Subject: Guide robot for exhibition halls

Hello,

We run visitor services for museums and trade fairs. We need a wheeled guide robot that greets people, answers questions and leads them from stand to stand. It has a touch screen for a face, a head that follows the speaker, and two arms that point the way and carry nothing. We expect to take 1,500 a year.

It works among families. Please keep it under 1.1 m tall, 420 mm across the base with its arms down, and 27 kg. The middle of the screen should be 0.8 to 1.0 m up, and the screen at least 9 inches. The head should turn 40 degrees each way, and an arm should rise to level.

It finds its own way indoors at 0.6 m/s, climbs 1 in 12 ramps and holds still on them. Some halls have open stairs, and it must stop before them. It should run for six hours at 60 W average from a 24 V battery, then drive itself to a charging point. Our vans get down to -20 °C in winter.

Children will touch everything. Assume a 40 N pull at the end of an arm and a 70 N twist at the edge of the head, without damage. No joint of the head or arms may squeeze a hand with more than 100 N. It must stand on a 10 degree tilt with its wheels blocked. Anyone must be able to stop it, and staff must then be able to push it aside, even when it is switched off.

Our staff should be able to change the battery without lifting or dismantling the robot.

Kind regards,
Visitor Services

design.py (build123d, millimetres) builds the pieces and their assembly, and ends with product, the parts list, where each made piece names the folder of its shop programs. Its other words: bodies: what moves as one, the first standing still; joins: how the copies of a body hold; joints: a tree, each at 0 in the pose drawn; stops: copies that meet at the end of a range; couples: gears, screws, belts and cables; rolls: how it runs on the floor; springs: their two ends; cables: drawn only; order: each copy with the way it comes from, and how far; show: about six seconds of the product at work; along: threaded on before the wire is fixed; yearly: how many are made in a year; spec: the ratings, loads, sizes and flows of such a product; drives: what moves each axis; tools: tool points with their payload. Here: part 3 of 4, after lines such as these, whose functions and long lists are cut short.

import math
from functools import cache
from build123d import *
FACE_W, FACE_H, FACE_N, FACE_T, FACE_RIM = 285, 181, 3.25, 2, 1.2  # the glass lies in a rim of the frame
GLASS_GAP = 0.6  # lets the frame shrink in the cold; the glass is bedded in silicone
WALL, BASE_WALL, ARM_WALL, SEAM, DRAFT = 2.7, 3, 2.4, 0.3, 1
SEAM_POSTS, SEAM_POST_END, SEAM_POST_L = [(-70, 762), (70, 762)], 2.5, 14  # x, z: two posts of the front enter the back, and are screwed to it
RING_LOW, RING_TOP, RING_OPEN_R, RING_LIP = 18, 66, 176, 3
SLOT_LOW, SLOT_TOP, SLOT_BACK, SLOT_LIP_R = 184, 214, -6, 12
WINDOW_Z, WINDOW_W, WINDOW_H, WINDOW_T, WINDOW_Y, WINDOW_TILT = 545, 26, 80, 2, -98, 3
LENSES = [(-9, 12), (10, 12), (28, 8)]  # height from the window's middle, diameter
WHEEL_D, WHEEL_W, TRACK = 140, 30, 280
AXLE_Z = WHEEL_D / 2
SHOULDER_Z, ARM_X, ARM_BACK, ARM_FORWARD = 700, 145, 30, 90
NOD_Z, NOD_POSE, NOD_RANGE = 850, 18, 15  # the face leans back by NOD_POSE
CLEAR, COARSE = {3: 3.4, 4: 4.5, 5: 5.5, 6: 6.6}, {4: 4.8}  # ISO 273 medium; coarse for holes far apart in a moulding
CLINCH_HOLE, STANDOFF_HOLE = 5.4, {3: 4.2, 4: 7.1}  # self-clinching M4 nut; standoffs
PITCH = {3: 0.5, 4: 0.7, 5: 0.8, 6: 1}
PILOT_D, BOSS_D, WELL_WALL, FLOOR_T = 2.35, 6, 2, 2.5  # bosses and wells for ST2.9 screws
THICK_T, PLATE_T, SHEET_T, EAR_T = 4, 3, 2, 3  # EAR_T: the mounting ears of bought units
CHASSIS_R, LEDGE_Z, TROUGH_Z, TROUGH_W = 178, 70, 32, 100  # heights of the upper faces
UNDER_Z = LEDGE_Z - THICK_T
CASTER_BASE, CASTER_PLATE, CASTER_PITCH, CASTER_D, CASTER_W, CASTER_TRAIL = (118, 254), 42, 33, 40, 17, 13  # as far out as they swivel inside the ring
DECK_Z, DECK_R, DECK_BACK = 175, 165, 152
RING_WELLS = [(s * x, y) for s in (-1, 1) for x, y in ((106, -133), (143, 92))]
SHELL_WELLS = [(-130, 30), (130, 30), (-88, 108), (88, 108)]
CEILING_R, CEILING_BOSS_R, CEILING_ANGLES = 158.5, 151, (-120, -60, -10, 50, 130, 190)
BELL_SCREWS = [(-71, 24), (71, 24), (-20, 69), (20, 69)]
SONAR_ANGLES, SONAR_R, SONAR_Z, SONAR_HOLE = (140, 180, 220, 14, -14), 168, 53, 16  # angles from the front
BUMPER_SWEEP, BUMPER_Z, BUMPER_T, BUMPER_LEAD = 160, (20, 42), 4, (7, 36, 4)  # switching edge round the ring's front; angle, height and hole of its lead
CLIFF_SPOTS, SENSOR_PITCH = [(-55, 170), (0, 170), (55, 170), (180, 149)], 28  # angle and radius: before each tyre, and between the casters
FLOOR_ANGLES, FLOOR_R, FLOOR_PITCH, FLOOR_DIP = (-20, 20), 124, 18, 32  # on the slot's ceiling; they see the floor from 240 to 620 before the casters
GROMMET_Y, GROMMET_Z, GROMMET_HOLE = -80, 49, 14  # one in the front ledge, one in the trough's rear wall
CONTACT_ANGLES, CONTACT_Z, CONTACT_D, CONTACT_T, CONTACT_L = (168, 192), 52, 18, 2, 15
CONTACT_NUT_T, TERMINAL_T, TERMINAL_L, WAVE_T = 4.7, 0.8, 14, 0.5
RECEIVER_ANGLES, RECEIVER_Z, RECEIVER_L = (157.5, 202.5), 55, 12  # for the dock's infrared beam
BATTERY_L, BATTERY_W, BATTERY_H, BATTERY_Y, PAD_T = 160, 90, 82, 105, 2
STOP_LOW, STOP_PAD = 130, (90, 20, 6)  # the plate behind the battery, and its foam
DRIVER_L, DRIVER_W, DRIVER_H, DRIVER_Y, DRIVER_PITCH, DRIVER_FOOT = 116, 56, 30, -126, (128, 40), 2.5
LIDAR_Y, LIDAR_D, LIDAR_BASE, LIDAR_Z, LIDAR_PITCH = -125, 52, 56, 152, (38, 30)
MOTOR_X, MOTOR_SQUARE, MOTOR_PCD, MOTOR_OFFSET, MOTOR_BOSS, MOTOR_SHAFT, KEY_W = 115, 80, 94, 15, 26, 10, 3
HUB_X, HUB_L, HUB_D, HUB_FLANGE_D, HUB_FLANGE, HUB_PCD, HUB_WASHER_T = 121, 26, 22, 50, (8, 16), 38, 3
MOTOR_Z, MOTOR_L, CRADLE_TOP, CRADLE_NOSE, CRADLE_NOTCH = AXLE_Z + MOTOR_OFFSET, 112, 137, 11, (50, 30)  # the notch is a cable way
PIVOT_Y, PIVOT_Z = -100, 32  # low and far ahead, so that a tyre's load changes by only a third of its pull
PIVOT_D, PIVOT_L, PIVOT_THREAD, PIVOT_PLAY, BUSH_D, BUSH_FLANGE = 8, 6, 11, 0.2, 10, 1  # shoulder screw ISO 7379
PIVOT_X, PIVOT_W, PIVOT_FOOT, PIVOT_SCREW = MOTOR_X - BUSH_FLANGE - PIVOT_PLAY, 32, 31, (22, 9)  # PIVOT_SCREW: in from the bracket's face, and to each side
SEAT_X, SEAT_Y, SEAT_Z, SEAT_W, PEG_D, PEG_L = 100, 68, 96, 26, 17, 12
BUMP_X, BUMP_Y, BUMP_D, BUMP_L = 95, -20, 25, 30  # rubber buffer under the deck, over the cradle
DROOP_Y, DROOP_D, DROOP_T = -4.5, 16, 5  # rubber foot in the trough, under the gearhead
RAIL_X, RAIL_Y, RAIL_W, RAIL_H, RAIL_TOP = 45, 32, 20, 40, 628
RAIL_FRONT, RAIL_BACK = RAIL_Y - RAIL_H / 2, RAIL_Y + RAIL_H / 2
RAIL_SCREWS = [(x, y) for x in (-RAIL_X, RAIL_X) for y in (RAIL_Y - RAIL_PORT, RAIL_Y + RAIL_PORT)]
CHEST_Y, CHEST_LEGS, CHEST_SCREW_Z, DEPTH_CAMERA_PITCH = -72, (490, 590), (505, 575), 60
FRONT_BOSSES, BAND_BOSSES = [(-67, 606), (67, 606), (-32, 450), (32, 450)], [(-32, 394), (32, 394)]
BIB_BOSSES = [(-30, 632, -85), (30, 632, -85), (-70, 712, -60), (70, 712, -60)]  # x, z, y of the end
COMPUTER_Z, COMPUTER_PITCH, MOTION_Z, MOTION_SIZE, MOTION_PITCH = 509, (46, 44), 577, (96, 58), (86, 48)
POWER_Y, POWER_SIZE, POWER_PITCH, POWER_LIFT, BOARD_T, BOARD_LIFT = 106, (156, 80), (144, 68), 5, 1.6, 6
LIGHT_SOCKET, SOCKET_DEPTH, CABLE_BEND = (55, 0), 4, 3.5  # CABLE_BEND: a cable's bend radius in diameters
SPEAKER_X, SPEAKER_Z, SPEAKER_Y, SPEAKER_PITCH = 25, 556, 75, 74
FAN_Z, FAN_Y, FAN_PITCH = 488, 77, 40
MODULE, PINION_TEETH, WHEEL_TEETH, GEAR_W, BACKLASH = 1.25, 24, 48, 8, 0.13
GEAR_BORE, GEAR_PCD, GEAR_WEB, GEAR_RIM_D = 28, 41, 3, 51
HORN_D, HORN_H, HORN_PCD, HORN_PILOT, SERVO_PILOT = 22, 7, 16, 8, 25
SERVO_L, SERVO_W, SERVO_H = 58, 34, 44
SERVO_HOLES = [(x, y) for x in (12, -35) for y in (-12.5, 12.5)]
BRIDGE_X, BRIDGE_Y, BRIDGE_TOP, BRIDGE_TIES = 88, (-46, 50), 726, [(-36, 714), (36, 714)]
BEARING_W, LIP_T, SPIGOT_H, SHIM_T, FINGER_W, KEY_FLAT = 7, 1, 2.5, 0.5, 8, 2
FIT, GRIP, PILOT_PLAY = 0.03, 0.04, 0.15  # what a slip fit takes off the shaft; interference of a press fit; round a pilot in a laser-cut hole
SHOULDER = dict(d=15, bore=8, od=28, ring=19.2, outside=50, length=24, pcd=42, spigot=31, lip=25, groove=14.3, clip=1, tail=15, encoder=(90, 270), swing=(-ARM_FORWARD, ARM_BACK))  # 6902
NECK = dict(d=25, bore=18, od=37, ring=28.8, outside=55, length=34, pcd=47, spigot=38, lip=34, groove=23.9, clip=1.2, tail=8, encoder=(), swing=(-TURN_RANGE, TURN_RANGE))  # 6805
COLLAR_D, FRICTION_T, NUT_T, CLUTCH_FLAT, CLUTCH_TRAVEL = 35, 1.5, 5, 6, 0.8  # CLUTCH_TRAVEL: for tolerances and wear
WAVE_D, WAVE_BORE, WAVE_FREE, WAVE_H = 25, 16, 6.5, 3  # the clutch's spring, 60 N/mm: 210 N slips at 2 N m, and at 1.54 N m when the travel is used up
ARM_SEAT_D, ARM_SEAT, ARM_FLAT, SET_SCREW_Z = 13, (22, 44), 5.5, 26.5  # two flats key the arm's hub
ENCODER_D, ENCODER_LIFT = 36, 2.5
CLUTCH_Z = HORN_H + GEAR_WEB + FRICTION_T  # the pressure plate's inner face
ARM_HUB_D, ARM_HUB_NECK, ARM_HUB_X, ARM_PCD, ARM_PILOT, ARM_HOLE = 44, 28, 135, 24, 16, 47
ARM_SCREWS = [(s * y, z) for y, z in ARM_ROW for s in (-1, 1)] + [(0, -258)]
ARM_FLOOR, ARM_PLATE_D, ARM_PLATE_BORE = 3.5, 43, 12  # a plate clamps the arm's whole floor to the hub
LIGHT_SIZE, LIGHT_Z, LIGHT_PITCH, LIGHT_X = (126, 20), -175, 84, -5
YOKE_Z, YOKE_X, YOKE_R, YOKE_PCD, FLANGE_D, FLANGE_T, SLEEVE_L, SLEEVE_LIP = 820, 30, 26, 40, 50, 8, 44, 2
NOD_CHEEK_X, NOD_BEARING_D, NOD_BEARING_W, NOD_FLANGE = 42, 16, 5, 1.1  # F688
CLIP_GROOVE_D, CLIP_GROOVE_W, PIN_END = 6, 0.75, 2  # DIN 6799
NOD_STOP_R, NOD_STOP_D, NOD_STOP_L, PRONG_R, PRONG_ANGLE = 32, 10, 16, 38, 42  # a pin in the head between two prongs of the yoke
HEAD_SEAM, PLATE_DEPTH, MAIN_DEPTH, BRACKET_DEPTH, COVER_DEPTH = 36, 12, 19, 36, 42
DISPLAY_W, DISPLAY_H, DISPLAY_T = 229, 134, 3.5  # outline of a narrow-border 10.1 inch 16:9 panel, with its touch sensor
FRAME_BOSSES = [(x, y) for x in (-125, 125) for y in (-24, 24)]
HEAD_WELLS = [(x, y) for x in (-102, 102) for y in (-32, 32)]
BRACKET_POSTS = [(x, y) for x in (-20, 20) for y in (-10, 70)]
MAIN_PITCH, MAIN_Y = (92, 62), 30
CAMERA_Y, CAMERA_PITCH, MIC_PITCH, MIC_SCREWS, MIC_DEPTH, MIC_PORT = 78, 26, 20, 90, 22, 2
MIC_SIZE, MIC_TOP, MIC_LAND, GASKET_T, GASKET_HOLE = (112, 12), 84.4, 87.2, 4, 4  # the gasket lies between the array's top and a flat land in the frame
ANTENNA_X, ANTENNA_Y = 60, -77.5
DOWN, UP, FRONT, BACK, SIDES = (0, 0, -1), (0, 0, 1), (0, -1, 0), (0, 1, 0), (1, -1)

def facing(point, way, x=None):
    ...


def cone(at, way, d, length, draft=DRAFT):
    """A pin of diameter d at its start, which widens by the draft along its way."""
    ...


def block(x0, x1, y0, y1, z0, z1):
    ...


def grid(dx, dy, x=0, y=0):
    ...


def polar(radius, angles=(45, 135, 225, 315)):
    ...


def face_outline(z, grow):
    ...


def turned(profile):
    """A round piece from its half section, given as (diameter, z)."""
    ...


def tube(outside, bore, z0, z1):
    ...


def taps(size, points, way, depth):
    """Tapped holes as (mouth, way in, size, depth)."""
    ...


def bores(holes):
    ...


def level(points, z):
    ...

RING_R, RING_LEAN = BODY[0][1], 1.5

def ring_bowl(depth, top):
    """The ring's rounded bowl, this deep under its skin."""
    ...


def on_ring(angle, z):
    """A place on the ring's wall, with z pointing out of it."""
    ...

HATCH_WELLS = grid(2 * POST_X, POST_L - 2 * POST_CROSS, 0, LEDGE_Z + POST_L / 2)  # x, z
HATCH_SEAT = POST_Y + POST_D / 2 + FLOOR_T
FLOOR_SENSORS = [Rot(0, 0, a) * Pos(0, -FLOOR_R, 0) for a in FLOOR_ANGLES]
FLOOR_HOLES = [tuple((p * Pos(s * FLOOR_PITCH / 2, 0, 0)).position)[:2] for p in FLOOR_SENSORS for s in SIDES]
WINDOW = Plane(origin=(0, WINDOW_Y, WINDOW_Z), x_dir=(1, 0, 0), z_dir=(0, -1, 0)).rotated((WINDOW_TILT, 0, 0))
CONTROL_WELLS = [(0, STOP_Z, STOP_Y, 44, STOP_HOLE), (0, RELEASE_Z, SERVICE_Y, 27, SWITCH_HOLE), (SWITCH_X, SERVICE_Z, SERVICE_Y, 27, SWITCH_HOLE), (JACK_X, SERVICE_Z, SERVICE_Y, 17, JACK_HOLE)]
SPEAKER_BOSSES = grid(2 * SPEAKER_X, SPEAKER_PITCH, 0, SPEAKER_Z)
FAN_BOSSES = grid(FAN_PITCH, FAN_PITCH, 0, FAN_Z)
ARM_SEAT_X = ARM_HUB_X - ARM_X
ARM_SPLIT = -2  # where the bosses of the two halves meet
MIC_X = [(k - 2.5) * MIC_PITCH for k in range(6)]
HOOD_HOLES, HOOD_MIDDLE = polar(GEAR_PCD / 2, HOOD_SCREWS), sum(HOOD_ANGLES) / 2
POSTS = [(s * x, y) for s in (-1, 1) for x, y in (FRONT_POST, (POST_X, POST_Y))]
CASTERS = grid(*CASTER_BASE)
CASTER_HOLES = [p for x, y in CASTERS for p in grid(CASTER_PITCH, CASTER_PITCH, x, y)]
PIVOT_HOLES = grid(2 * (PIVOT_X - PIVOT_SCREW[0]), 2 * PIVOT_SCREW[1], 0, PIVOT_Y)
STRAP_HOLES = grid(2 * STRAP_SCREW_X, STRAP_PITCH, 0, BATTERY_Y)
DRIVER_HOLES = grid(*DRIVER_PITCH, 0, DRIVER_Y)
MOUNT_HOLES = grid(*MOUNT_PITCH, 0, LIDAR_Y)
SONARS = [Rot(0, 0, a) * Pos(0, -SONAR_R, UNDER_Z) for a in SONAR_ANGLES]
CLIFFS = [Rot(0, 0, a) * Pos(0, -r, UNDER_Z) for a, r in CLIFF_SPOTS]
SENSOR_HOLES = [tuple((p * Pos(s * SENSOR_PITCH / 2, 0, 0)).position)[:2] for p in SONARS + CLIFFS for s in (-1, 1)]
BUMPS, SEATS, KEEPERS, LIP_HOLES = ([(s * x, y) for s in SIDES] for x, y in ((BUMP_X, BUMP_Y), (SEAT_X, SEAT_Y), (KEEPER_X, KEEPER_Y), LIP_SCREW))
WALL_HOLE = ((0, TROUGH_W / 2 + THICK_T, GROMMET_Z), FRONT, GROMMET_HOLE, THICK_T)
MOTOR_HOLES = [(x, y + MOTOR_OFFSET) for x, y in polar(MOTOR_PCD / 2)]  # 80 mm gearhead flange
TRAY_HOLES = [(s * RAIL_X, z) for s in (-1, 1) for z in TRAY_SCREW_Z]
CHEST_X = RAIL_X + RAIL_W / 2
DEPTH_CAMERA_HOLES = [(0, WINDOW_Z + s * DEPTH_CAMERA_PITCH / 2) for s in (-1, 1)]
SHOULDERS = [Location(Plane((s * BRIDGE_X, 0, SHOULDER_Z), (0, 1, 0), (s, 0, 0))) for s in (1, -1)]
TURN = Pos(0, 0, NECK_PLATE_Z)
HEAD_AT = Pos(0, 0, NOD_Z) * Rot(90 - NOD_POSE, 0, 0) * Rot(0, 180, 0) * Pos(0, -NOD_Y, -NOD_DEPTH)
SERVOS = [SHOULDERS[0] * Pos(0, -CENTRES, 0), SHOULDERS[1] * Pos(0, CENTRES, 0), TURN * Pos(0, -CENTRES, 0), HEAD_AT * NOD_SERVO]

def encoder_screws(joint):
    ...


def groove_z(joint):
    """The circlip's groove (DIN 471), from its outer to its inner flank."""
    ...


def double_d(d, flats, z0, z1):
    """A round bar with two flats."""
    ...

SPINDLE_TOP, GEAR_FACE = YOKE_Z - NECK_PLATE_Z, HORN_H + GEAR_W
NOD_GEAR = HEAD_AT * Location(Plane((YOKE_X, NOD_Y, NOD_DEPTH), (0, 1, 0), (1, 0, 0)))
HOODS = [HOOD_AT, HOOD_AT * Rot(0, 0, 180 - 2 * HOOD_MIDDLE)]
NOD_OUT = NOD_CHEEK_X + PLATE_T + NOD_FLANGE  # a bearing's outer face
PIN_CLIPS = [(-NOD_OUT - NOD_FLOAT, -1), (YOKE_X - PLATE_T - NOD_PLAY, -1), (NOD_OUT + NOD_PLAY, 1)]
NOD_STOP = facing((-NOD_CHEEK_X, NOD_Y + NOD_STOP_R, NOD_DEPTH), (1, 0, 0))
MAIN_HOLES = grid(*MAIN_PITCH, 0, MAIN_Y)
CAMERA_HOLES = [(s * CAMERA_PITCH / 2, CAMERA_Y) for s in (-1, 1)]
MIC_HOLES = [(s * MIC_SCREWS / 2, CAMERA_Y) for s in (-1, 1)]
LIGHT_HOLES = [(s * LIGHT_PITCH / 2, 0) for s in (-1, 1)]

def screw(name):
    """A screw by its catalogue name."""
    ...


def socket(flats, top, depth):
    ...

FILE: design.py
def set_screw():
    return turned([(0, -8), (3.8, -8), (5, -7.4), (5, 0), (0, 0)]) - socket(2.5, 0, 3)


def clinch_nut():
    return turned([(4, -0.9), (CLINCH_HOLE, -0.9), (CLINCH_HOLE, 0), (7.9, 0), (7.9, 2), (4, 2)])


def standoff(size, length):
    return tube(STANDOFF_HOLE[size], size, 0, length)


def e_clip():
    return tube(12, CLIP_GROOVE_D, 0, 0.7) - block(0, 7, -2.65, 2.65, 0, 1)


def circlip(joint):
    return tube(joint["d"] + 5, joint["groove"], 0, joint["clip"]) - block(0, 20, -1, 1, 0, 2)


def shim(joint):
    return tube(joint["ring"] + 1.8, joint["d"] + 0.1, 0, SHIM_T)


def inner_ring(joint):
    d, ring = joint["d"], joint["ring"]
    return turned([(d, 0.3), (d + 0.6, 0), (ring, 0), (ring, BEARING_W), (d + 0.6, BEARING_W), (d, BEARING_W - 0.3)])


def outer_ring(joint):
    return shielded_ring(joint["ring"], joint["lip"] - 0.5, joint["od"], BEARING_W)


def shielded_ring(ring, race, od, width):
    """An outer ring with its balls and shields."""
    return turned([(ring + 0.2, 0.3), (race, 0.3), (race, 0), (od - 0.6, 0), (od, 0.3), (od, width - 0.3), (od - 0.6, width), (race, width),
                   (race, width - 0.3), (ring + 0.2, width - 0.3)])


def flanged_ring():
    return shielded_ring(10.6, 14, NOD_BEARING_D, NOD_BEARING_W) + tube(18, 15, 0, NOD_FLANGE)


def bush():
    return turned([(PIVOT_D + 0.02, 0), (15, 0), (15, BUSH_FLANGE), (BUSH_D + 0.04, BUSH_FLANGE), (BUSH_D + 0.04, 5), (PIVOT_D + 0.02, 5)])


def wave_spring():
    return tube(WAVE_D, WAVE_BORE, 0, WAVE_H)


def shaft_nut():
    with BuildPart() as part:
        add(tube(25, 15, 0, NUT_T))
        with PolarLocations(12.5, 4):
            Box(4, 4, 3 * NUT_T, mode=Mode.SUBTRACT)
    return part.part


def shoulder_screw(size, thread, d, length, across, high):
    """Its origin lies in the shoulder's end."""
    top = length + high
    return turned([(0, -thread), (size, -thread), (size, 0), (d, 0), (d, length), (across, length), (across, top), (0, top)]) - socket(d / 2, top, 0.6 * high)


def ring_terminal():
    return tube(10, 5.3, 0, TERMINAL_T) + block(-2, 2, 4, TERMINAL_L, 0, TERMINAL_T) + cone((0, TERMINAL_L, 1.8), FRONT, 3.6, 7, 0)


def grommet():
    """Its tapered barb snaps out behind the plate."""
    flange, barb, hole = GROMMET_HOLE + 4, GROMMET_HOLE + 0.8, GROMMET_HOLE
    return turned([(hole - 4, -THICK_T - 2), (hole - 1, -THICK_T - 2), (barb, -THICK_T), (hole, -THICK_T), (hole, 0), (flange, 0), (flange, 1.5), (hole - 4, 1.5)])


def bump_buffer():
    return disc(BUMP_D, -BUMP_L, 0) - disc(6, -9, 0)


def droop_buffer():
    return turned([(0, -DROOP_T), (13.4, -DROOP_T), (DROOP_D, 0), (0, 0)])


# ================================================================ bought units unless said
def unit(solids, holes=(), less=()):
    with BuildPart() as part:
        add(solids)
        if holes or less:
            add(bores(holes) + list(less), mode=Mode.SUBTRACT)
    return part.part


def slab(width, length, z0, z1, radius=2, x=0, y=0):
    with BuildPart() as part:
        with BuildSketch(Plane.XY.offset(z0)):
            with Locations((x, y)):
                RectangleRounded(width, length, radius)
        extrude(amount=z1 - z0)
    return part.part


def disc(d, z0, z1, x=0, y=0):
    return cone((x, y, z0), UP, d, z1 - z0, 0)


def sockets(ports, width=10, height=6):
    """Pockets for keyed plugs."""
    key_way = block(-1, 1, 0, height / 2 + 0.8, -SOCKET_DEPTH, 2)
    return [port * (block(-width / 2, width / 2, -height / 2, height / 2, -SOCKET_DEPTH, 2) + key_way) for port in ports]


MOTOR_PORTS = {s: facing((-22 * s, MOTOR_OFFSET, -93), (-s, 0, 0), BACK) for s in SIDES}
BATTERY_PORTS = {name: facing((BATTERY_L / 2, 33, z), (1, 0, 0), BACK) for name, z in (("supply", 56), ("data", 36))}
DRIVER_PORTS = {name: facing((x, 20, DRIVER_H), UP, (1, 0, 0)) for name, x in (("right", -48), ("supply", -29), ("torque off", -10), ("bus", 10), ("battery", 29), ("left", 48))}
DRIVER_PORTS |= {name: facing((x, DRIVER_W / 2, 18), BACK, (1, 0, 0)) for name, x in (("brake release", -20), ("bumper", 3))}
LIDAR_PORT = facing((8, LIDAR_BASE / 2, 10), BACK, (1, 0, 0))
COMPUTER_PORTS = {name: facing((x, -33, 16), FRONT, (1, 0, 0)) for name, x in (("camera", -26), ("network", -9), ("lidar", 8), ("supply", 24), ("serial", 39))}
SERVO_PORTS = {"under": facing((-26, 0, -SERVO_H), DOWN, BACK), "end": facing((SERVO_W / 2 - SERVO_L, 0, -25), (-1, 0, 0), BACK)}
MOTOR_TAPS = taps(5, level(MOTOR_HOLES, 0), DOWN, 12)
SHAFT_END = HUB_X - MOTOR_X + HUB_L - 1
SHAFT_TAP = taps(4, [(0, 0, SHAFT_END)], DOWN, 12)
KEY_Z, KEY_L = HUB_X - MOTOR_X + 10, 16


def gearmotor():
    """Gearhead, motor, and the cap over encoder and brake."""
    return unit([slab(MOTOR_SQUARE, MOTOR_SQUARE, -54, 0, 6, 0, MOTOR_OFFSET), disc(76, -88, -54, 0, MOTOR_OFFSET), disc(44, -MOTOR_L, -88, 0, MOTOR_OFFSET),
                 disc(MOTOR_BOSS, 0, 2.5)], MOTOR_TAPS, [disc(12.1, -20, 3), disc(20.1, -16.05, -9.95), *sockets(MOTOR_PORTS.values())])


def key():
    return Pos(MOTOR_SHAFT / 2 - 1.8, 0, KEY_Z) * Rot(0, 90, 0) * slab(KEY_L, KEY_W, 0, KEY_W, 1.45)


def gearmotor_shaft():
    return unit([disc(12, -19, HUB_X - MOTOR_X), disc(20, -16, -10), disc(MOTOR_SHAFT - 0.02, 0, SHAFT_END)], SHAFT_TAP, [key()])


def drive_wheel():
    w, rim = WHEEL_W / 2, WHEEL_D - 34
    with BuildPart() as part:
        add(turned([(HUB_D, -2.5), (HUB_D + 1, -3), (rim, -3), (rim + 4, -w), (WHEEL_D, -w), (WHEEL_D, w), (rim + 4, w), (rim, 3), (HUB_D, 3)]))
        fillet([e for e in part.edges().filter_by(GeomType.CIRCLE) if e.radius > WHEEL_D / 2 - 1], 6)
        with Locations(polar(HUB_PCD / 2)):
            Hole(CLEAR[5] / 2)
    return part.part


CASTER_AXLE = Vector(0, CASTER_TRAIL, CASTER_D / 2 - UNDER_Z)


def caster_plate():
    return unit([slab(CASTER_PLATE, CASTER_PLATE, -SHEET_T, 0, 4), disc(30, -6, -SHEET_T), disc(8, -12, -6), disc(12, -13.5, -12)], (), [disc(CLEAR[4], -SHEET_T, 0, *p) for p in grid(CASTER_PITCH, CASTER_PITCH)])


def caster_fork():
    with BuildPart() as part:
        with BuildSketch(Plane.YZ):
            Polygon((-9, -10), (CASTER_TRAIL - 6, CASTER_AXLE.Z - 5), (CASTER_TRAIL + 6, CASTER_AXLE.Z - 5), (CASTER_TRAIL + 6, CASTER_AXLE.Z + 6), (9, -10), align=None)
        extrude(amount=CASTER_W / 2 + 3, both=True)
        add(block(-CASTER_W / 2 - 1, CASTER_W / 2 + 1, -30, 40, -70, 0), mode=Mode.SUBTRACT)
        add([tube(30, 8.1, -11.95, -6.05), cone(CASTER_AXLE - Vector(CASTER_W / 2 + 3, 0, 0), (1, 0, 0), 6, CASTER_W + 6, 0)])
    return part.part


def caster_wheel():
    with BuildPart() as part:
        Cylinder(CASTER_D / 2, CASTER_W)
        fillet(part.edges().filter_by(GeomType.CIRCLE), 4)
        Cylinder(7, CASTER_W + 1.8)
        Hole(3.04)
    return part.part


def battery():
    with BuildPart() as part:
        add(slab(BATTERY_L, BATTERY_W, 0, BATTERY_H, 5))
        fillet(part.edges().group_by(Axis.Z)[-1], 3)
        add(sockets(BATTERY_PORTS.values(), 12, 7), mode=Mode.SUBTRACT)
    return part.part


def wheel_driver():
    fins = [block(x - 1.5, x + 1.5, -DRIVER_W, 12, DRIVER_H - 5, DRIVER_H) for x in range(-48, 49, 8)] + sockets(DRIVER_PORTS.values(), 14, 7)
    holes = [disc(CLEAR[3], 0, DRIVER_FOOT, *p) for p in grid(*DRIVER_PITCH)]
    under = block(-DRIVER_L / 2, DRIVER_L / 2, -DRIVER_W, DRIVER_W, 0, 1.5)
    return unit([slab(DRIVER_PITCH[0] + 12, DRIVER_W, 0, DRIVER_FOOT, 3), slab(DRIVER_L, DRIVER_W, 0, DRIVER_H, 3)], (), [*fins, *holes, under])


LIDAR_TAPS = taps(3, level(grid(*LIDAR_PITCH), 0), UP, 6)


def lidar():
    """Its head is seen in the slot."""
    top = SLOT_TOP - 3 - LIDAR_Z
    return unit([slab(LIDAR_BASE, LIDAR_BASE, 0, 26, 8), turned([(0, 26), (LIDAR_D, 26), (LIDAR_D, top - 2), (LIDAR_D - 4, top), (0, top)])],
                LIDAR_TAPS, sockets([LIDAR_PORT]))


def sensor(body):
    return unit([slab(SENSOR_PITCH + 8, 10, -EAR_T, 0, 3), *body], (), [disc(CLEAR[3], -EAR_T, 0, s * SENSOR_PITCH / 2) for s in (-1, 1)])


def sonar():
    return sensor([slab(20, 14, -23, 0), cone((0, 0, SONAR_Z - UNDER_Z), (0, -1, 0), SONAR_HOLE - 1, 13.5, 0)])


def bumper():
    """A soft switching edge, stuck on round the front of the ring at the height of a hand or foot on the floor; black on black."""
    with BuildPart() as part:
        add(ring_bowl(-BUMPER_T, RING_TOP))
        add(ring_bowl(0, RING_TOP), mode=Mode.SUBTRACT)
        with BuildSketch(Plane.XY.offset(BUMPER_Z[0])):
            Polygon((0, 0), *polar(2 * RING_R, (-90 - BUMPER_SWEEP / 2, -90, BUMPER_SWEEP / 2 - 90)), align=None)
        extrude(amount=BUMPER_Z[1] - BUMPER_Z[0], mode=Mode.INTERSECT)
        fillet(part.edges().filter_by(GeomType.CIRCLE).group_by(Axis.Z)[-1].sort_by(SortBy.RADIUS)[-1], BUMPER_T - 0.5)
    return part.part


def cliff_sensor():
    return sensor([slab(20, 10, -13, 0), disc(6, -15, -13, -5), disc(6, -15, -13, 5)])


FLOOR_TAPS = taps(3, [(s * FLOOR_PITCH / 2, 0, 0) for s in SIDES], UP, 7)


def floor_sensor():
    lens = Pos(0, -2, 7) * Rot(90 + FLOOR_DIP, 0, 0) * disc(6, 0, 7)
    return unit([slab(FLOOR_PITCH + 9, 12, 0, 12), lens], FLOOR_TAPS)


def dock_receiver():
    return turned([(0, -RECEIVER_L), (8, -RECEIVER_L), (8, 0), (10, 0), (10, 1), (6, 1.8), (0, 1.8)])


COMPUTER_TAPS = taps(3, level(grid(*COMPUTER_PITCH), 0), UP, 6)


def computer():
    return unit([slab(96, 66, 0, 32, 4)], COMPUTER_TAPS, [block(x - 1.5, x + 1.5, -40, 40, 27, 32) for x in range(-40, 41, 8)] + sockets(COMPUTER_PORTS.values(), 11, 7))


DEPTH_CAMERA_TAPS = taps(3, [(0, s * DEPTH_CAMERA_PITCH / 2, 0) for s in (-1, 1)], UP, 6)


def depth_camera():
    """Its lenses are seen in the chest window."""
    reach = CHEST_Y - WINDOW_Y - 1.5
    return unit([slab(WINDOW_W, WINDOW_H, 0, 18, 10), *(disc(d - 1.6, 18, reach, 0, height) for height, d in LENSES)], DEPTH_CAMERA_TAPS)


SERVO_TAPS = taps(3, level(SERVO_HOLES, 0), DOWN, 7)
HORN_TAPS = taps(3, level(polar(HORN_PCD / 2), HORN_H), DOWN, 6)


def servo():
    return unit([slab(SERVO_L, SERVO_W, -SERVO_H, 0, 3, (SERVO_W - SERVO_L) / 2), tube(SERVO_PILOT, HORN_D + 0.6, 0, SPIGOT_H)], SERVO_TAPS, [disc(10.1, -12, 0), disc(14.1, -10.05, -5.95), *sockets(SERVO_PORTS.values(), 12)])


def servo_horn():
    return unit([disc(10, -11, 1), disc(14, -10, -6), disc(HORN_D, 0.3, HORN_H), disc(HORN_PILOT - FIT, HORN_H, HORN_H + 3)], HORN_TAPS)


ENCODER_FOOT, ENCODER_END = -SHOULDER["length"] - THICK_T, -SHOULDER["length"] - SHOULDER["tail"]
ENCODER_FACE = ENCODER_FOOT - ENCODER_LIFT
ENCODER_TAPS = taps(3, level(encoder_screws(SHOULDER), ENCODER_FOOT), DOWN, ENCODER_FOOT - ENCODER_END)
ENCODER_PORT = facing((-ENCODER_D / 2, 0, (ENCODER_FACE + ENCODER_END) / 2), (-1, 0, 0), BACK)


def encoder():
    """Reads the arm's own shaft, behind the clutch."""
    feet = [disc(8, ENCODER_END, ENCODER_FOOT, *p) for p in encoder_screws(SHOULDER)]
    room = [disc(20.1, ENCODER_END, ENCODER_FACE), disc(24.1, ENCODER_END + 1.95, ENCODER_FACE - 1.95)]
    return unit([disc(ENCODER_D, ENCODER_END, ENCODER_FACE), *feet], ENCODER_TAPS, room + sockets([ENCODER_PORT], 8, 4))


def encoder_rotor():
    bore = double_d(SHOULDER["d"] + 0.1, SHOULDER["d"] - 2 * KEY_FLAT + 0.1, ENCODER_END, ENCODER_FACE)
    return unit([disc(20, ENCODER_END, ENCODER_FACE), disc(24, ENCODER_END + 2, ENCODER_FACE - 2)], (), [bore])


CAMERA_TAPS = taps(3, level(CAMERA_HOLES, PLATE_DEPTH), DOWN, 5)
MIC_TAPS = taps(3, level(MIC_HOLES, PLATE_DEPTH + SHEET_T), UP, 5)


def face_glass():
    """Seen as the face; clear over display and camera, and printed black round them."""
    return Solid.extrude(Face(face_outline(0, -FACE_RIM - GLASS_GAP)), (0, 0, FACE_T))


def display():
    """Its touch sensor is bonded to the glass with no air between."""
    return slab(DISPLAY_W, DISPLAY_H, FACE_T, FACE_T + DISPLAY_T, 1)


def face_camera():
    return unit([slab(CAMERA_PITCH + 9, 12, 5, PLATE_DEPTH, 2, 0, CAMERA_Y), disc(7, FACE_T + 0.5, 5, 0, CAMERA_Y)], CAMERA_TAPS)


def microphones():
    half, wide = MIC_SIZE[0] / 2, MIC_SIZE[1] / 2
    bar = [block(-half, half, CAMERA_Y - 3, MIC_TOP, MIC_DEPTH - 4, MIC_DEPTH + 4), block(-half, half, MIC_TOP - BOARD_T, MIC_TOP, MIC_DEPTH - wide, MIC_DEPTH + wide)]
    inlets = [cone((x, MIC_TOP, MIC_DEPTH), FRONT, 1, 1.5, 0) for x in MIC_X]
    return unit([*bar, *(disc(7, PLATE_DEPTH + SHEET_T, MIC_DEPTH, *p) for p in MIC_HOLES)], MIC_TAPS, inlets)


def main_board():
    parts = [block(-20, 20, -14, 24, BOARD_T, 10), block(-36, 36, -33, -24, BOARD_T, 8), block(41, 49, -20, 20, BOARD_T, 6), block(-18, 18, 28, 34, BOARD_T, 7)]
    return unit([slab(MAIN_PITCH[0] + 8, MAIN_PITCH[1] + 8, 0, BOARD_T, 3), *parts], (), [disc(CLEAR[3], 0, BOARD_T, *p) for p in grid(*MAIN_PITCH)])


def speaker():
    holes = [disc(CLEAR[3], 0, 2, 0, s * SPEAKER_PITCH / 2) for s in (-1, 1)]
    return unit([slab(46, SPEAKER_PITCH - 10, 0, 21, 5), slab(12, SPEAKER_PITCH + 9, 0, 2, 4)], (), holes + [turned([(0, 0), (38, 0), (16, 6), (0, 6)])])


def fan():
    blades = [Rot(0, 0, a) * block(0, 24, -2, 2, 7, 10) for a in (0, 90, 180, 270)]
    return unit([slab(50, 50, 0, 10, 4) - disc(47, 0, 10), disc(24, 1, 10), *blades], (), [disc(CLEAR[3], 0, 10, *p) for p in grid(FAN_PITCH, FAN_PITCH)])


def stop_button():
    return turned([(0, -32), (19, -32), (19, -16), (22, -16), (22, 0), (29, 0), (29, 6), (18, 6), (18, 12), (34, 12), (34, 17), (26, 21), (0, 22)])


def push_button():
    return turned([(0, -28), (16, -28), (16, -14), (19, -14), (19, 0), (22, 0), (21, 2), (15, 2), (15, 2.6), (0, 2.6)])


def charge_jack():
    return turned([(0, -13), (6.5, -13), (6.5, -8), (8, -8), (8, 0), (10, 0), (10, 2), (5.7, 2), (5.7, -8), (2, -8), (2, 0), (0, 0)])


# ================================================================ places
def upon(frames, points, z=0, way=1):
    """Places at these points of each frame, at height z; way -1 turns them over."""
    frames = frames if isinstance(frames, list) else [frames]
    return [frame * Pos(x, y, z) * Rot(90 - 90 * way, 0, 0) for frame in frames for x, y in points]


HERE, MIDDLE = Location(), [(0, 0)]
ACROSS = Plane.XZ.location  # x across, y up, z to the front
MOTORS = [facing((s * MOTOR_X, 0, AXLE_Z), (s, 0, 0), (0, s, 0)) for s in SIDES]
HUBS = upon(MOTORS, MIDDLE, HUB_X - MOTOR_X)
PIVOTS = [facing((s * PIVOT_X, PIVOT_Y, PIVOT_Z), (s, 0, 0), UP) for s in SIDES]
PEGS = upon(HERE, SEATS, SEAT_Z) + upon(HERE, SEATS, DECK_Z - PLATE_T, -1)
NOD, NOD_PIN = (facing((0, 0, NOD_Z), (s, 0, 0), BACK) for s in SIDES)
BAY = Pos(0, BATTERY_Y, LEDGE_Z)
CASTER_AT = upon(HERE, CASTERS, UNDER_Z)
ARMS = [Rot(0, 0, 90 - 90 * s) * Pos(ARM_X, 0, SHOULDER_Z) for s in SIDES]
ARM_FACES = [arm * Plane.YZ.location for arm in ARMS]
LIGHTS = [arm * facing((LIGHT_X, 0, LIGHT_Z), (1, 0, 0), UP) for arm in ARMS]
POWER_AT = Pos(0, POWER_Y, DECK_Z + SHEET_T + POWER_LIFT)
STOP_FACE = -DECK_BACK - 2 * SHEET_T
TRAY_FACE = SHEET_T - RAIL_FRONT
MOTION_AT = ACROSS * Pos(0, MOTION_Z, TRAY_FACE + BOARD_LIFT)
PINIONS = upon(SERVOS, MIDDLE, HORN_H)
GEARS = upon(SHOULDERS, MIDDLE, HORN_H) + upon(TURN, MIDDLE, GEAR_FACE, -1) + [NOD_GEAR]
RAILS = [Pos(s * RAIL_X, RAIL_Y, DECK_Z) * Rot(0, 0, 90 - 90 * s) for s in SIDES]
TIES = [facing((s * BRIDGE_X, y, z), (s, 0, 0)) for s in SIDES for y, z in BRIDGE_TIES]
CONTACTS = [on_ring(a, CONTACT_Z) for a in CONTACT_ANGLES]
CONTACT_SEAT = -BASE_WALL - 0.06
TERMINALS = upon(CONTACTS, MIDDLE, CONTACT_SEAT - CONTACT_NUT_T, -1)  # between two nuts, so that no plastic bears the contact's pressure
RECEIVERS = [on_ring(a, RECEIVER_Z) for a in RECEIVER_ANGLES]
STOP_AT, RELEASE_AT, SWITCH_AT, JACK_AT = (facing((x, y, z), BACK) for x, z, y, d, hole in CONTROL_WELLS)


def cartridge(name, frames, joint):
    """Housing, bearings, stop and circlip of a hollow shaft."""
    length = joint["length"]
    rings = [frame * Pos(0, 0, z) for frame in frames for z in (-LIP_T - BEARING_W, -length + 0.05)]
    caps = [frame * Pos(0, 0, -length - THICK_T / 2) * Rot(180 * k, 0, 0) for k, frame in enumerate(frames)]
    return {f"{name} housing": frames, f"{name} bearing outer": rings, f"{name} bearing inner": rings, f"{name} cap": caps,
            f"{name} spacer": upon(frames, MIDDLE, BEARING_W - length + 0.07), f"{name} housing screw, thread lock": upon(frames, polar(joint["pcd"] / 2), PLATE_T),
            f"{name} shim": upon(frames, MIDDLE, -length, -1), f"{name} finger": upon(frames, MIDDLE, -length - SHIM_T, -1),
            f"{name} circlip": upon(frames, MIDDLE, groove_z(joint)[1], -1)}


PLACES = {
    **{name: [HERE] for name in ("Chassis", "Deck", "Cradle", "Power tray", "Board tray", "Chest bracket", "Shoulder bridge", "Neck plate",
                                 "Neck yoke", "Bottom ring", "Bumper", "Lower shell", "Battery hatch", "Bell", "Torso front", "Bib", "Band", "Torso back")},
    # wheel drives
    "Gearmotor": MOTORS, "Gearmotor shaft": MOTORS, "Shaft key": MOTORS, "Motor screw, thread lock": upon(MOTORS, MOTOR_HOLES, THICK_T),
    "Wheel hub": HUBS, "Hub washer": upon(HUBS, MIDDLE, HUB_L), "Hub screw, thread lock": upon(HUBS, MIDDLE, HUB_L + HUB_WASHER_T),
    "Drive wheel": upon(MOTORS, MIDDLE, TRACK / 2 - MOTOR_X), "Wheel screw, thread lock": upon(HUBS, polar(HUB_PCD / 2), HUB_FLANGE[1] + 6),
    "Pivot bracket": [Pos(s * PIVOT_X, PIVOT_Y, UNDER_Z) * Rot(0, 0, 90 - 90 * s) for s in SIDES], "Pivot screw, thread lock": upon(HERE, PIVOT_HOLES, UNDER_Z - THICK_T, -1),
    "Pivot bush": upon(PIVOTS, MIDDLE, PIVOT_PLAY), "Pivot bolt": PIVOTS, "Pivot nut": upon(PIVOTS, MIDDLE, -THICK_T, -1),
    "Spring": upon(HERE, SEATS, SEAT_Z), "Spring peg": PEGS, "Peg screw, thread lock": upon(PEGS[:2], MIDDLE, -THICK_T, -1) + upon(PEGS[2:], MIDDLE, -PLATE_T, -1),
    "Droop buffer": upon(HERE, [(s * BUMP_X, DROOP_Y) for s in SIDES], TROUGH_Z, -1),
    "Bump buffer": upon(HERE, BUMPS, DECK_Z - PLATE_T), "Buffer screw, thread lock": upon(HERE, BUMPS, DECK_Z),
    # chassis and deck
    "Caster plate": CASTER_AT, "Caster fork": CASTER_AT, "Caster wheel": [p * facing(CASTER_AXLE, (1, 0, 0)) for p in CASTER_AT],
    "Caster screw, thread lock": upon(HERE, CASTER_HOLES, UNDER_Z - SHEET_T, -1),
    "Ultrasonic sensor": SONARS, "Cliff sensor": CLIFFS, "Sensor screw": upon(HERE, SENSOR_HOLES, UNDER_Z - EAR_T, -1),
    "Wheel driver": [Pos(0, DRIVER_Y, LEDGE_Z)], "Driver screw, thread lock": upon(HERE, DRIVER_HOLES, LEDGE_Z + DRIVER_FOOT),
    "Battery mat": [BAY], "Battery": upon(BAY, MIDDLE, PAD_T), "Battery strap": [BAY],
    "Battery stop": upon(ACROSS, MIDDLE, STOP_FACE), "Battery pad": upon(ACROSS, [(0, STOP_LOW + STOP_PAD[1] / 2 + 1)], STOP_FACE + SHEET_T),
    "Lip screw": upon(ACROSS, LIP_HOLES, STOP_FACE, -1), "Tray keeper": upon(HERE, KEEPERS, DECK_Z),
    "Strap screw, thread lock": upon(HERE, STRAP_HOLES, LEDGE_Z + SHEET_T), "Grommet": [Pos(0, GROMMET_Y, LEDGE_Z), facing(WALL_HOLE[0], BACK)],
    "Post": upon(HERE, POSTS, LEDGE_Z), "Post screw, thread lock": upon(HERE, POSTS, UNDER_Z, -1) + upon(HERE, POSTS, DECK_Z),
    "Lidar mount": [Pos(0, LIDAR_Y, LIDAR_Z)], "Lidar": [Pos(0, LIDAR_Y, LIDAR_Z)],
    "Lidar screw": upon(HERE, grid(*LIDAR_PITCH, 0, LIDAR_Y), LIDAR_Z - SHEET_T, -1), "Mount screw": upon(HERE, MOUNT_HOLES, DECK_Z - PLATE_T - SHEET_T, -1),
    "Power standoff": upon(POWER_AT, grid(*POWER_PITCH), -POWER_LIFT - SHEET_T), "Power board": [POWER_AT],
    "Board screw": upon(POWER_AT, grid(*POWER_PITCH), BOARD_T) + upon(MOTION_AT, grid(*MOTION_PITCH), BOARD_T) + upon(HEAD_AT, MAIN_HOLES, MAIN_DEPTH + BOARD_T),
    # base shells
    "Dock contact": CONTACTS, "Contact nut": upon(CONTACTS, MIDDLE, CONTACT_SEAT, -1) + upon(TERMINALS, MIDDLE, TERMINAL_T + WAVE_T),
    "Ring terminal": TERMINALS, "Contact washer": upon(TERMINALS, MIDDLE, TERMINAL_T), "Ring screw": upon(HERE, RING_WELLS, UNDER_Z - FLOOR_T, -1),
    "Dock receiver": RECEIVERS, "Receiver nut": upon(RECEIVERS, MIDDLE, -BASE_WALL - 0.14, -1),
    "Shell screw": upon(HERE, SHELL_WELLS, DECK_Z + FLOOR_T), "Hatch screw": upon(ACROSS, HATCH_WELLS, -HATCH_SEAT, -1), "Slot ceiling": [Pos(0, 0, SLOT_TOP)],
    "Ceiling screw": upon(HERE, polar(CEILING_BOSS_R, CEILING_ANGLES), SLOT_TOP, -1), "Bell screw": upon(HERE, BELL_SCREWS, SLOT_TOP + PLATE_T),
    "Floor sensor": upon(FLOOR_SENSORS, MIDDLE, SLOT_TOP + PLATE_T), "Floor sensor screw": upon(HERE, FLOOR_HOLES, SLOT_TOP, -1),
    # column
    "Column rail": RAILS, "Rail screw, thread lock": upon(HERE, RAIL_SCREWS, DECK_Z - PLATE_T, -1), "Bridge screw, thread lock": upon(HERE, RAIL_SCREWS, RAIL_TOP + PLATE_T),
    "Tray screw": upon(ACROSS, TRAY_HOLES, TRAY_FACE), "Chest screw": [facing((s * (CHEST_X + SHEET_T), RAIL_Y, z), (s, 0, 0)) for s in SIDES for z in CHEST_SCREW_Z],
    "Computer": [ACROSS * Pos(0, COMPUTER_Z, TRAY_FACE)], "Computer screw": upon(ACROSS, grid(*COMPUTER_PITCH, 0, COMPUTER_Z), -RAIL_FRONT, -1),
    "Motion standoff": upon(MOTION_AT, grid(*MOTION_PITCH), -BOARD_LIFT - SHEET_T), "Motion board": [MOTION_AT],
    # torso
    "Depth camera": [ACROSS * Pos(0, WINDOW_Z, -CHEST_Y)], "Depth camera screw": upon(ACROSS, DEPTH_CAMERA_HOLES, -CHEST_Y - SHEET_T, -1),
    "Chest window": [WINDOW.location * Pos(0, 0, -WINDOW_T)], "Bib screw": [facing((x, y + FLOOR_T, z), BACK) for x, z, y in BIB_BOSSES],
    "Band screw": upon(ACROSS, BAND_BOSSES, -CHEST_Y - SHEET_T, -1), "Front screw": upon(ACROSS, FRONT_BOSSES, -CHEST_Y - SHEET_T, -1),
    "Speaker": upon(ACROSS, [(s * SPEAKER_X, SPEAKER_Z) for s in SIDES], -SPEAKER_Y), "Speaker screw": upon(ACROSS, SPEAKER_BOSSES, 2 - SPEAKER_Y),

    "Fan": [ACROSS * Pos(0, FAN_Z, -FAN_Y)], "Fan screw": upon(ACROSS, FAN_BOSSES, 10 - FAN_Y), "Back screw": upon(ACROSS, TRAY_HOLES, -RAIL_BACK - FLOOR_T, -1),
    "Stop button": [STOP_AT], "Stop button nut": upon(STOP_AT, MIDDLE, -FLOOR_T, -1), "Main switch": [SWITCH_AT],
    "Main switch nut": upon(SWITCH_AT, MIDDLE, -FLOOR_T, -1), "Charge jack": [JACK_AT], "Jack nut": upon(JACK_AT, MIDDLE, -FLOOR_T, -1),
    "Release button": [RELEASE_AT], "Release button nut": upon(RELEASE_AT, MIDDLE, -FLOOR_T, -1), "Seam screw": upon(ACROSS, SEAM_POSTS, -SEAM_POST_END - FLOOR_T, -1),
    # servo joints: left shoulder, right shoulder, head turn, head nod
    "Servo": SERVOS[:2], "Servo horn": SERVOS[:2], "Turn servo": SERVOS[2:3], "Turn servo horn": SERVOS[2:3],
    "Nod servo": SERVOS[3:], "Nod servo horn": SERVOS[3:], "Servo screw": upon(SERVOS, SERVO_HOLES, PLATE_T),
    "Pinion": PINIONS, "Pinion screw, thread lock": upon(PINIONS, polar(HORN_PCD / 2), GEAR_W), "Gear wheel": GEARS,
    **cartridge("Shoulder", SHOULDERS, SHOULDER), **cartridge("Neck", [TURN], NECK),
    "Shoulder shaft": SHOULDERS, "Friction washer": [frame * Pos(0, 0, z - FRICTION_T) for frame in SHOULDERS for z in (HORN_H, CLUTCH_Z)],
    "Pressure plate": upon(SHOULDERS, MIDDLE, CLUTCH_Z), "Wave spring": upon(SHOULDERS, MIDDLE, CLUTCH_Z + SHEET_T),
    "Clutch nut": upon(SHOULDERS, MIDDLE, CLUTCH_Z + SHEET_T + WAVE_H),
    "Arm encoder": SHOULDERS, "Arm encoder rotor": SHOULDERS, "Encoder screw, thread lock": upon(SHOULDERS, encoder_screws(SHOULDER), PLATE_T),
    "Tie nut": upon(TIES, MIDDLE, -PLATE_T, -1), "Tie screw": upon(TIES, MIDDLE, PLATE_T),
    # arms
    "Arm hub": SHOULDERS, "Hub set screw, thread lock": [frame * facing((ARM_FLAT - FIT / 2 + 8, 0, SET_SCREW_Z), (1, 0, 0)) for frame in SHOULDERS],
    "Arm inner": ARMS, "Arm outer": ARMS, "Arm plate": upon(ARM_FACES, MIDDLE, ARM_SEAT_X + ARM_FLOOR),
    "Arm hub screw, nylon patch": upon(ARM_FACES, polar(ARM_PCD / 2), ARM_SEAT_X + ARM_FLOOR + PLATE_T),
    "Light board": LIGHTS, "Light screw": upon(LIGHTS, LIGHT_HOLES, BOARD_T), "Arm screw": upon(ARM_FACES, ARM_SCREWS, ARM_SPLIT - FLOOR_T, -1),
    # neck
    "Neck spindle": [TURN], "Neck sleeve": [Pos(0, 0, YOKE_Z)], "Yoke screw, thread lock": upon(HERE, polar(YOKE_PCD / 2), YOKE_Z + PLATE_T),
    "Neck gear screw, thread lock": upon(GEARS[2], polar(GEAR_PCD / 2), GEAR_WEB), "Nod gear screw, thread lock": upon(NOD_GEAR, polar(GEAR_PCD / 2), GEAR_WEB),
    "Neck hood": HOODS, "Hood screw": upon(HOODS, HOOD_HOLES, FLOOR_T),
    "Nod stop": [HEAD_AT * NOD_STOP], "Stop screw, thread lock": upon(HEAD_AT * NOD_STOP, MIDDLE, -PLATE_T, -1),
    "Nod spacer": [NOD_GEAR], "Nod pin": [NOD_PIN], "Pin clip": [upon(NOD_PIN, MIDDLE, z + 0.02 * s, s)[0] * Rot(0, 0, turn) for (z, s), turn in zip(PIN_CLIPS, (180, -90, 180))],
    **{name: upon([NOD, NOD_PIN], MIDDLE, NOD_OUT, -1) for name in ("Nod bearing outer", "Nod bearing inner")},
    # head
    **{name: [HEAD_AT] for name in ("Face glass", "Head frame", "Head back", "Display plate", "Head bracket", "Display", "Face camera", "Microphone array")},
    "Microphone gasket": [HEAD_AT * facing((0, MIC_TOP, MIC_DEPTH), BACK, (1, 0, 0))],
    "Antenna": upon(HEAD_AT, [(s * ANTENNA_X, ANTENNA_Y) for s in SIDES], FACE_T + FLOOR_T),
    "Main standoff": upon(HEAD_AT, MAIN_HOLES, PLATE_DEPTH), "Bracket standoff": upon(HEAD_AT, BRACKET_POSTS, PLATE_DEPTH),
    "Cover standoff": upon(HEAD_AT, HEAD_WELLS, PLATE_DEPTH), "Main board": [HEAD_AT * Pos(0, MAIN_Y, MAIN_DEPTH)],
    "Face camera screw": upon(HEAD_AT, CAMERA_HOLES, PLATE_DEPTH + SHEET_T),
    "Microphone screw": upon(HEAD_AT, MIC_HOLES, PLATE_DEPTH, -1), "Frame screw": upon(HEAD_AT, FRAME_BOSSES, PLATE_DEPTH + SHEET_T),
    "Bracket screw": upon(HEAD_AT, BRACKET_POSTS, BRACKET_DEPTH + PLATE_T), "Cover screw": upon(HEAD_AT, HEAD_WELLS, COVER_DEPTH + FLOOR_T),
}

SCREWS = {
    "ISO7045 M3x6": ["Sensor screw", "Driver screw, thread lock", "Lidar screw", "Mount screw", "Shell screw", "Computer screw", "Depth camera screw", "Nod gear screw, thread lock",
                     "Hood screw", "Face camera screw", "Microphone screw"],
    "ISO7045 M3x8": ["Servo screw", "Neck gear screw, thread lock", "Cover screw", "Floor sensor screw"],
    "ISO7045 M3x12": ["Pinion screw, thread lock", "Arm hub screw, nylon patch"], "ISO7045 M3x30": ["Shoulder housing screw, thread lock"], "ISO4762 M3x40": ["Neck housing screw, thread lock", "Encoder screw, thread lock"],
    "ISO7380 M3x6": ["Board screw"], "ISO7380 M4x6": ["Caster screw, thread lock", "Strap screw, thread lock"],
    "ISO7380 M4x8": ["Pivot screw, thread lock", "Ring screw", "Tray screw", "Chest screw", "Back screw", "Tie screw", "Lip screw"],
    "ISO7380 M4x10": ["Hatch screw", "Yoke screw, thread lock", "Bracket screw"], "ISO7380 M4x12": ["Hub screw, thread lock"],
    "ISO7380 M5x12": ["Motor screw, thread lock", "Wheel screw, thread lock", "Stop screw, thread lock", "Peg screw, thread lock", "Bridge screw, thread lock"],
    "ISO7380 M5x16": ["Rail screw, thread lock"],
    "ISO7380 M6x10": ["Buffer screw, thread lock"], "ISO7380 M6x12": ["Post screw, thread lock"],
    "TAPPING 2.9x9.5": ["Ceiling screw", "Bell screw", "Bib screw", "Band screw", "Front screw", "Speaker screw", "Light screw", "Arm screw", "Frame screw", "Seam screw"],
    "TAPPING 2.9x16": ["Fan screw"],
}
SCREW_SIZE = {name: size for size, names in SCREWS.items() for name in names}


def placed(name, shape=None):
    """Every copy of a piece; a screw is drawn from its catalogue size."""
    return [place * (shape or screw(SCREW_SIZE[name])) for place in PLACES[name]]


# ================================================================ lists for the product
def every(*names):
    return [f"{name}-{k + 1}" for name in names for k in range(len(PLACES[name]))]


def share(k, of, *names):
    """The k-th of so many equal shares of each piece's copies."""
    return [copy for name in names for copy in every(name)[k * len(PLACES[name]) // of:(k + 1) * len(PLACES[name]) // of]]


def way_of(copy):
    name, number = copy.rsplit("-", 1)
    return [round(v, 5) for v in Plane(PLACES[name][int(number) - 1]).z_dir]


def put(copies, way, travel):
    return [{"put": copies, "from": list(way), "travel": travel}]


def slide(copies, *moves):
    return [{"put": copies, "path": [list(move) for move in moves]}]


def drive(copies, travel=45):
    """Screws, nuts and rings, each along its own axis."""
    ways = dict.fromkeys(tuple(way_of(copy)) for copy in copies)
    return [{"put": [copy for copy in copies if tuple(way_of(copy)) == way], "from": list(way), "travel": travel} for way in ways]


def group(name, first, *steps):
    return [{"group": name, "steps": [{"put": first}, *(step for some in steps for step in some)]}]


def made(name, material, finish, **more):
    return {name: {"folder": name.lower().replace(" ", "_"), "material": material, "finish": finish, **more}}


def threads(holes):
    return [{"male": False, "d": size, "pitch": PITCH[size], "from": list(at), "to": list(at + way * depth)} for at, way, size, depth in holes]


def thread(male, d, pitch, z0, z1):
    return [{"male": male, "d": d, "pitch": pitch, "from": [0, 0, z0], "to": [0, 0, z1]}]


def bought(name, material, finish, grams, **more):
    return {"bought": name, "material": material, "finish": finish, "grams": grams, **more}


def hinge(name, on, moves, place, limits=None, way=1, **more):
    plane = Plane(place)
    return {"name": name, "type": "hinge", "on": on, "moves": moves, "at": list(plane.origin), "axis": list(plane.z_dir * way), **({"range": list(limits)} if limits else {}), **more}


STEEL, SHEET, BAR, TURNING_STEEL = "mild steel S235", "aluminium 5052-H32", "aluminium 6061-T6", "free-cutting steel 11SMnPb30"
HARD_STEEL = "wear steel 450 HB"
WHITE, BLACK, OPAL, POWDER, ZINC, ALU = "white plastic", "black plastic", "#dedcfa plastic", "dark grey paint", "zinc steel", "aluminium"
HANDS = ("left", "right")
HEAD_UP, HEAD_IN = Plane(HEAD_AT).y_dir, Plane(HEAD_AT).z_dir
GEARMOTOR = "brushless gear motor 24 V 60 W with spur gearbox 30:1, encoder and spring-applied brake 0.06 N m, output 100 rpm, 4.5 N m rated, 9 N m peak"
SERVO = "bus servo 12 V 20 W, gearbox 200:1, 1.7 N m rated, 4.5 N m peak, with magnetic absolute encoder"
TURN_CLUTCH_SERVO = "bus servo 12 V 20 W, gearbox 200:1, 1.7 N m rated, output clutch that slips at 3 N m, with magnetic absolute encoder behind the clutch"
NOD_CLUTCH_SERVO = "bus servo 12 V 20 W, gearbox 200:1, output clutch that slips at 0.75 N m, with magnetic absolute encoder behind the clutch"
CASTER = "swivel caster 40 mm, PU wheel, plate 42 x 42, 30 kg"
ENCODER = "hollow-shaft magnetic absolute encoder 12 V 20 mA, bore 15, RS-485"

PIECES = {
    **made("Bottom ring", "ABS", BLACK), **made("Lower shell", "ABS", WHITE), **made("Bell", "ABS", WHITE), **made("Slot ceiling", "ABS", WHITE),
    **made("Battery hatch", "ABS", WHITE), **made("Neck hood", "ABS", WHITE),
    **made("Torso front", "ABS", WHITE), **made("Bib", "ABS", BLACK), **made("Band", "ABS", BLACK), **made("Torso back", "ABS", WHITE),
    **made("Chest window", "acrylic", BLACK), **made("Arm inner", "PC", OPAL), **made("Arm outer", "PC", OPAL), **made("Neck sleeve", "ABS", WHITE),
    **made("Head frame", "ABS", WHITE), **made("Head back", "ABS", WHITE),
    **made("Chassis", STEEL, POWDER), **made("Deck", STEEL, POWDER), **made("Post", BAR, ALU), **made("Battery strap", STEEL, ZINC),
    **made("Power tray", SHEET, ALU), **made("Battery stop", STEEL, ZINC), **made("Battery pad", "foam", "black foam"), **made("Battery mat", "rubber EPDM", "black rubber"),
    **made("Lidar mount", SHEET, ALU), **made("Dock contact", "brass C360", "nickel", threads=thread(True, 5, 0.8, -CONTACT_L, -1.5)),
    **made("Cradle", STEEL, ZINC), **made("Pivot bracket", STEEL, ZINC), **made("Spring peg", BAR, ALU),
    **made("Nod pin", "stainless steel 303", "stainless steel"), **made("Spring", "spring steel", "steel"), **made("Wheel hub", BAR, ALU),
    **made("Column rail", "aluminium 6063-T6", ALU), **made("Board tray", SHEET, ALU), **made("Chest bracket", SHEET, ALU),
    **made("Shoulder bridge", SHEET, ALU), **made("Neck plate", SHEET, ALU), **made("Neck yoke", STEEL, ZINC), **made("Head bracket", SHEET, ALU),
    **made("Display plate", SHEET, ALU), **made("Arm plate", SHEET, ALU), **made("Microphone gasket", "foam", "black foam"),
    **made("Shoulder housing", BAR, ALU), **made("Neck housing", BAR, ALU), **made("Shoulder spacer", BAR, ALU),
    **made("Neck spacer", BAR, ALU), **made("Nod spacer", BAR, ALU), **made("Shoulder cap", STEEL, ZINC), **made("Neck cap", STEEL, ZINC),
    **made("Shoulder finger", HARD_STEEL, "blackened steel"), **made("Neck finger", HARD_STEEL, "blackened steel"), **made("Pressure plate", STEEL, ZINC),
    **made("Shoulder shaft", TURNING_STEEL, "blackened steel", threads=thread(True, 15, 1, CLUTCH_Z + 1.5, ARM_SEAT[0])),
    **made("Neck spindle", BAR, ALU), **made("Arm hub", BAR, "black anodised aluminium"), **made("Pinion", TURNING_STEEL, "blackened steel"), **made("Gear wheel", "PA6-GF30", BLACK),
    **made("Power board", "FR4", "green plastic"), **made("Motion board", "FR4", "green plastic"), **made("Light board", "FR4", WHITE),
    "Gearmotor": bought(GEARMOTOR, "aluminium", "dark grey paint", 1550, threads=threads(MOTOR_TAPS)),
    "Gearmotor shaft": bought(GEARMOTOR, "steel", "steel", 60, threads=threads(SHAFT_TAP)),
    "Shaft key": bought("parallel key DIN 6885 A 3x3x16", "steel", "steel", 1),
    "Hub washer": bought("shaft end washer 4.3 x 16 x 3", "steel", ZINC, 4),
    "Drive wheel": bought("drive wheel 140 x 30, non-slip rubber tyre on a PA6 rim", "PA6", "black rubber", 380),
    "Pivot bush": bought("flanged plain bush 8 x 10 x 5, self-lubricating", "acetal (POM)", "grey plastic", 0.4),
    "Pin clip": {"bought": "DIN6799 6"}, "Pivot nut": {"bought": "ISO7040 M6"}, "Droop buffer": {"bought": "FOOT 16x5"},
    "Grommet": bought("rubber grommet for a 14 mm hole in 4 mm plate", "rubber", "black rubber", 1),
    "Bump buffer": bought("rubber buffer 25 x 30 with an M6 steel insert", "rubber", "black rubber", 22, threads=thread(False, 6, 1, 0, -9)),
    "Nod stop": bought("round steel spacer 10 x 16, tapped M5", "steel", ZINC, 7, threads=thread(False, 5, 0.8, 0, NOD_STOP_L)),
    "Pivot bolt": bought("shoulder screw 8 x 6, M6", "steel", "blackened steel", 10, threads=thread(True, 6, 1, 0, -PIVOT_THREAD)),
    "Tray keeper": bought("low-head shoulder screw 5 x 2.2, M3", "steel", ZINC, 1.2, threads=thread(True, 3, 0.5, 0, -4)),
    "Caster plate": bought(CASTER, "steel", ZINC, 45), "Caster fork": bought(CASTER, "steel", ZINC, 40), "Caster wheel": bought(CASTER, "TPU", "black rubber", 25),
    "Ultrasonic sensor": bought("ultrasonic range sensor 5 V 15 mA, 0.03 to 1.5 m, RS-485", "ABS", BLACK, 12),
    "Bumper": bought("self-adhesive pressure-sensitive switching edge 4 mm, made to length, with 8k2 end resistor", "rubber", "black rubber", 45),
    "Cliff sensor": bought("infrared cliff sensor 5 V 20 mA, RS-485", "ABS", BLACK, 5),
    "Floor sensor": bought("multi-zone time-of-flight sensor 5 V 30 mA, 45 x 25 degrees, 2 m, RS-485", "ABS", BLACK, 5, threads=threads(FLOOR_TAPS)),
    "Dock receiver": bought("infrared docking receiver 5 V 10 mA, RS-485, M8x1 body", "PC", BLACK, 3, threads=thread(True, 8, 1, 0, -RECEIVER_L)), "Receiver nut": {"bought": "ISO4035 M8x1"},
    "Antenna": bought("self-adhesive Wi-Fi antenna 40 x 9", "FR4", BLACK, 1),
    "Wheel driver": bought("dual brushless motor driver 24 V, 2 x 10 A peak, with brake outputs, separate 24 V brake-release input, torque-off and safety-edge inputs, RS-485", "aluminium", "black paint", 330),
    "Battery": bought("lithium battery pack 24 V 20 Ah, 7 x 4 cells 21700 in a case 160 x 90 x 82, with protection circuit, charge switch, thermistor and RS-485 gauge", "ABS", "blue plastic", 2600),
    "Lidar": bought("2D lidar scanner 12 m, 5 V 0.4 A, USB", "PC", BLACK, 180, threads=threads(LIDAR_TAPS)),
    "Computer": bought("navigation computer 12 V 12 W with inertial unit, USB, Ethernet and serial port", "aluminium", "black paint", 320, threads=threads(COMPUTER_TAPS)),
    "Depth camera": bought("depth camera 5 V 2 W, USB", "aluminium", "dark grey paint", 70, threads=threads(DEPTH_CAMERA_TAPS)),
    "Speaker": bought("boxed speaker 4 ohm 6 W", "ABS", BLACK, 75), "Fan": bought("fan 50 x 10, 5 V 0.6 W", "PBT-GF30", BLACK, 18),
    "Stop button": bought("emergency stop button 22 mm, latching, 2 NC, 24 V 3 A", "PC", "red plastic", 40, threads=thread(True, 22, 1, 0, -16)),
    "Stop button nut": bought("panel nut M22x1", "brass", "nickel", 4, threads=thread(False, 22, 1, 0, 3)),
    "Main switch": bought("latching main switch 19 mm, 24 V 20 A", "stainless steel", "stainless steel", 22, threads=thread(True, 19, 1, 0, -14)),
    "Main switch nut": bought("panel nut M19x1", "brass", "nickel", 3, threads=thread(False, 19, 1, 0, 3)),
    "Release button": bought("momentary push button 19 mm, 1 NO, 24 V 3 A", "stainless steel", "stainless steel", 20, threads=thread(True, 19, 1, 0, -14)),
    "Release button nut": bought("panel nut M19x1", "brass", "nickel", 3, threads=thread(False, 19, 1, 0, 3)),
    "Charge jack": {"bought": "JACK 5.5x2.1"}, "Jack nut": {"bought": "ISO4035 M8x1"}, "Contact nut": {"bought": "ISO4032 M5"},
    "Ring terminal": bought("crimp ring terminal M5, 1.5 mm2", "copper", "tin", 1), "Contact washer": {"bought": "DIN137 M5"},
    "Arm encoder": bought(ENCODER, "PBT-GF30", BLACK, 14, threads=threads(ENCODER_TAPS)), "Arm encoder rotor": bought(ENCODER, "PBT-GF30", BLACK, 4),
    "Servo": bought(SERVO, "aluminium", "black paint", 150, threads=threads(SERVO_TAPS)), "Servo horn": bought(SERVO, "aluminium", ALU, 12, threads=threads(HORN_TAPS)),
    "Turn servo": bought(TURN_CLUTCH_SERVO, "aluminium", "black paint", 155, threads=threads(SERVO_TAPS)),
    "Turn servo horn": bought(TURN_CLUTCH_SERVO, "aluminium", ALU, 12, threads=threads(HORN_TAPS)),
    "Nod servo": bought(NOD_CLUTCH_SERVO, "aluminium", "black paint", 155, threads=threads(SERVO_TAPS)),
    "Nod servo horn": bought(NOD_CLUTCH_SERVO, "aluminium", ALU, 12, threads=threads(HORN_TAPS)),
    **{f"{name} bearing {ring}": {"bought": f"BEARING {size}"} for name, size in (("Shoulder", 6902), ("Neck", 6805)) for ring in ("outer", "inner")},
    "Nod bearing outer": bought("flanged ball bearing F688ZZ 8 x 16 x 5", "steel", "steel", 3), "Nod bearing inner": bought("flanged ball bearing F688ZZ 8 x 16 x 5", "steel", "steel", 1.5),
    "Shoulder shim": bought("shim DIN 988 15 x 21 x 0.5", "steel", "steel", 0.7), "Neck shim": bought("shim 25 x 30.6 x 0.5", "steel", "steel", 1),
    "Shoulder circlip": bought("circlip DIN 471 15 x 1", "spring steel", "blackened steel", 0.8, flexible=True),
    "Neck circlip": bought("circlip DIN 471 25 x 1.2", "spring steel", "blackened steel", 2, flexible=True),
    "Friction washer": bought("friction washer 28 x 35 x 1.5", "phenolic laminate", "brown plastic", 0.7),
    "Wave spring": bought(f"crest-to-crest wave spring {WAVE_D} x {WAVE_BORE}, free height {WAVE_FREE}, 60 N/mm", "spring steel", "steel", 5.5),
    "Clutch nut": bought("self-locking shaft nut M15x1", "steel", ZINC, 10, threads=thread(False, 15, 1, 0, NUT_T)),
    "Tie nut": {"bought": "CLINCH M4"}, "Hub set screw, thread lock": {"bought": "ISO4026 M5x8"},
    "Power standoff": {"bought": "STANDOFF M3x7"}, "Motion standoff": {"bought": "STANDOFF M3x8"}, "Main standoff": {"bought": "STANDOFF M3x7"},
    "Bracket standoff": {"bought": "STANDOFF M4x24"}, "Cover standoff": {"bought": "STANDOFF M3x30"},
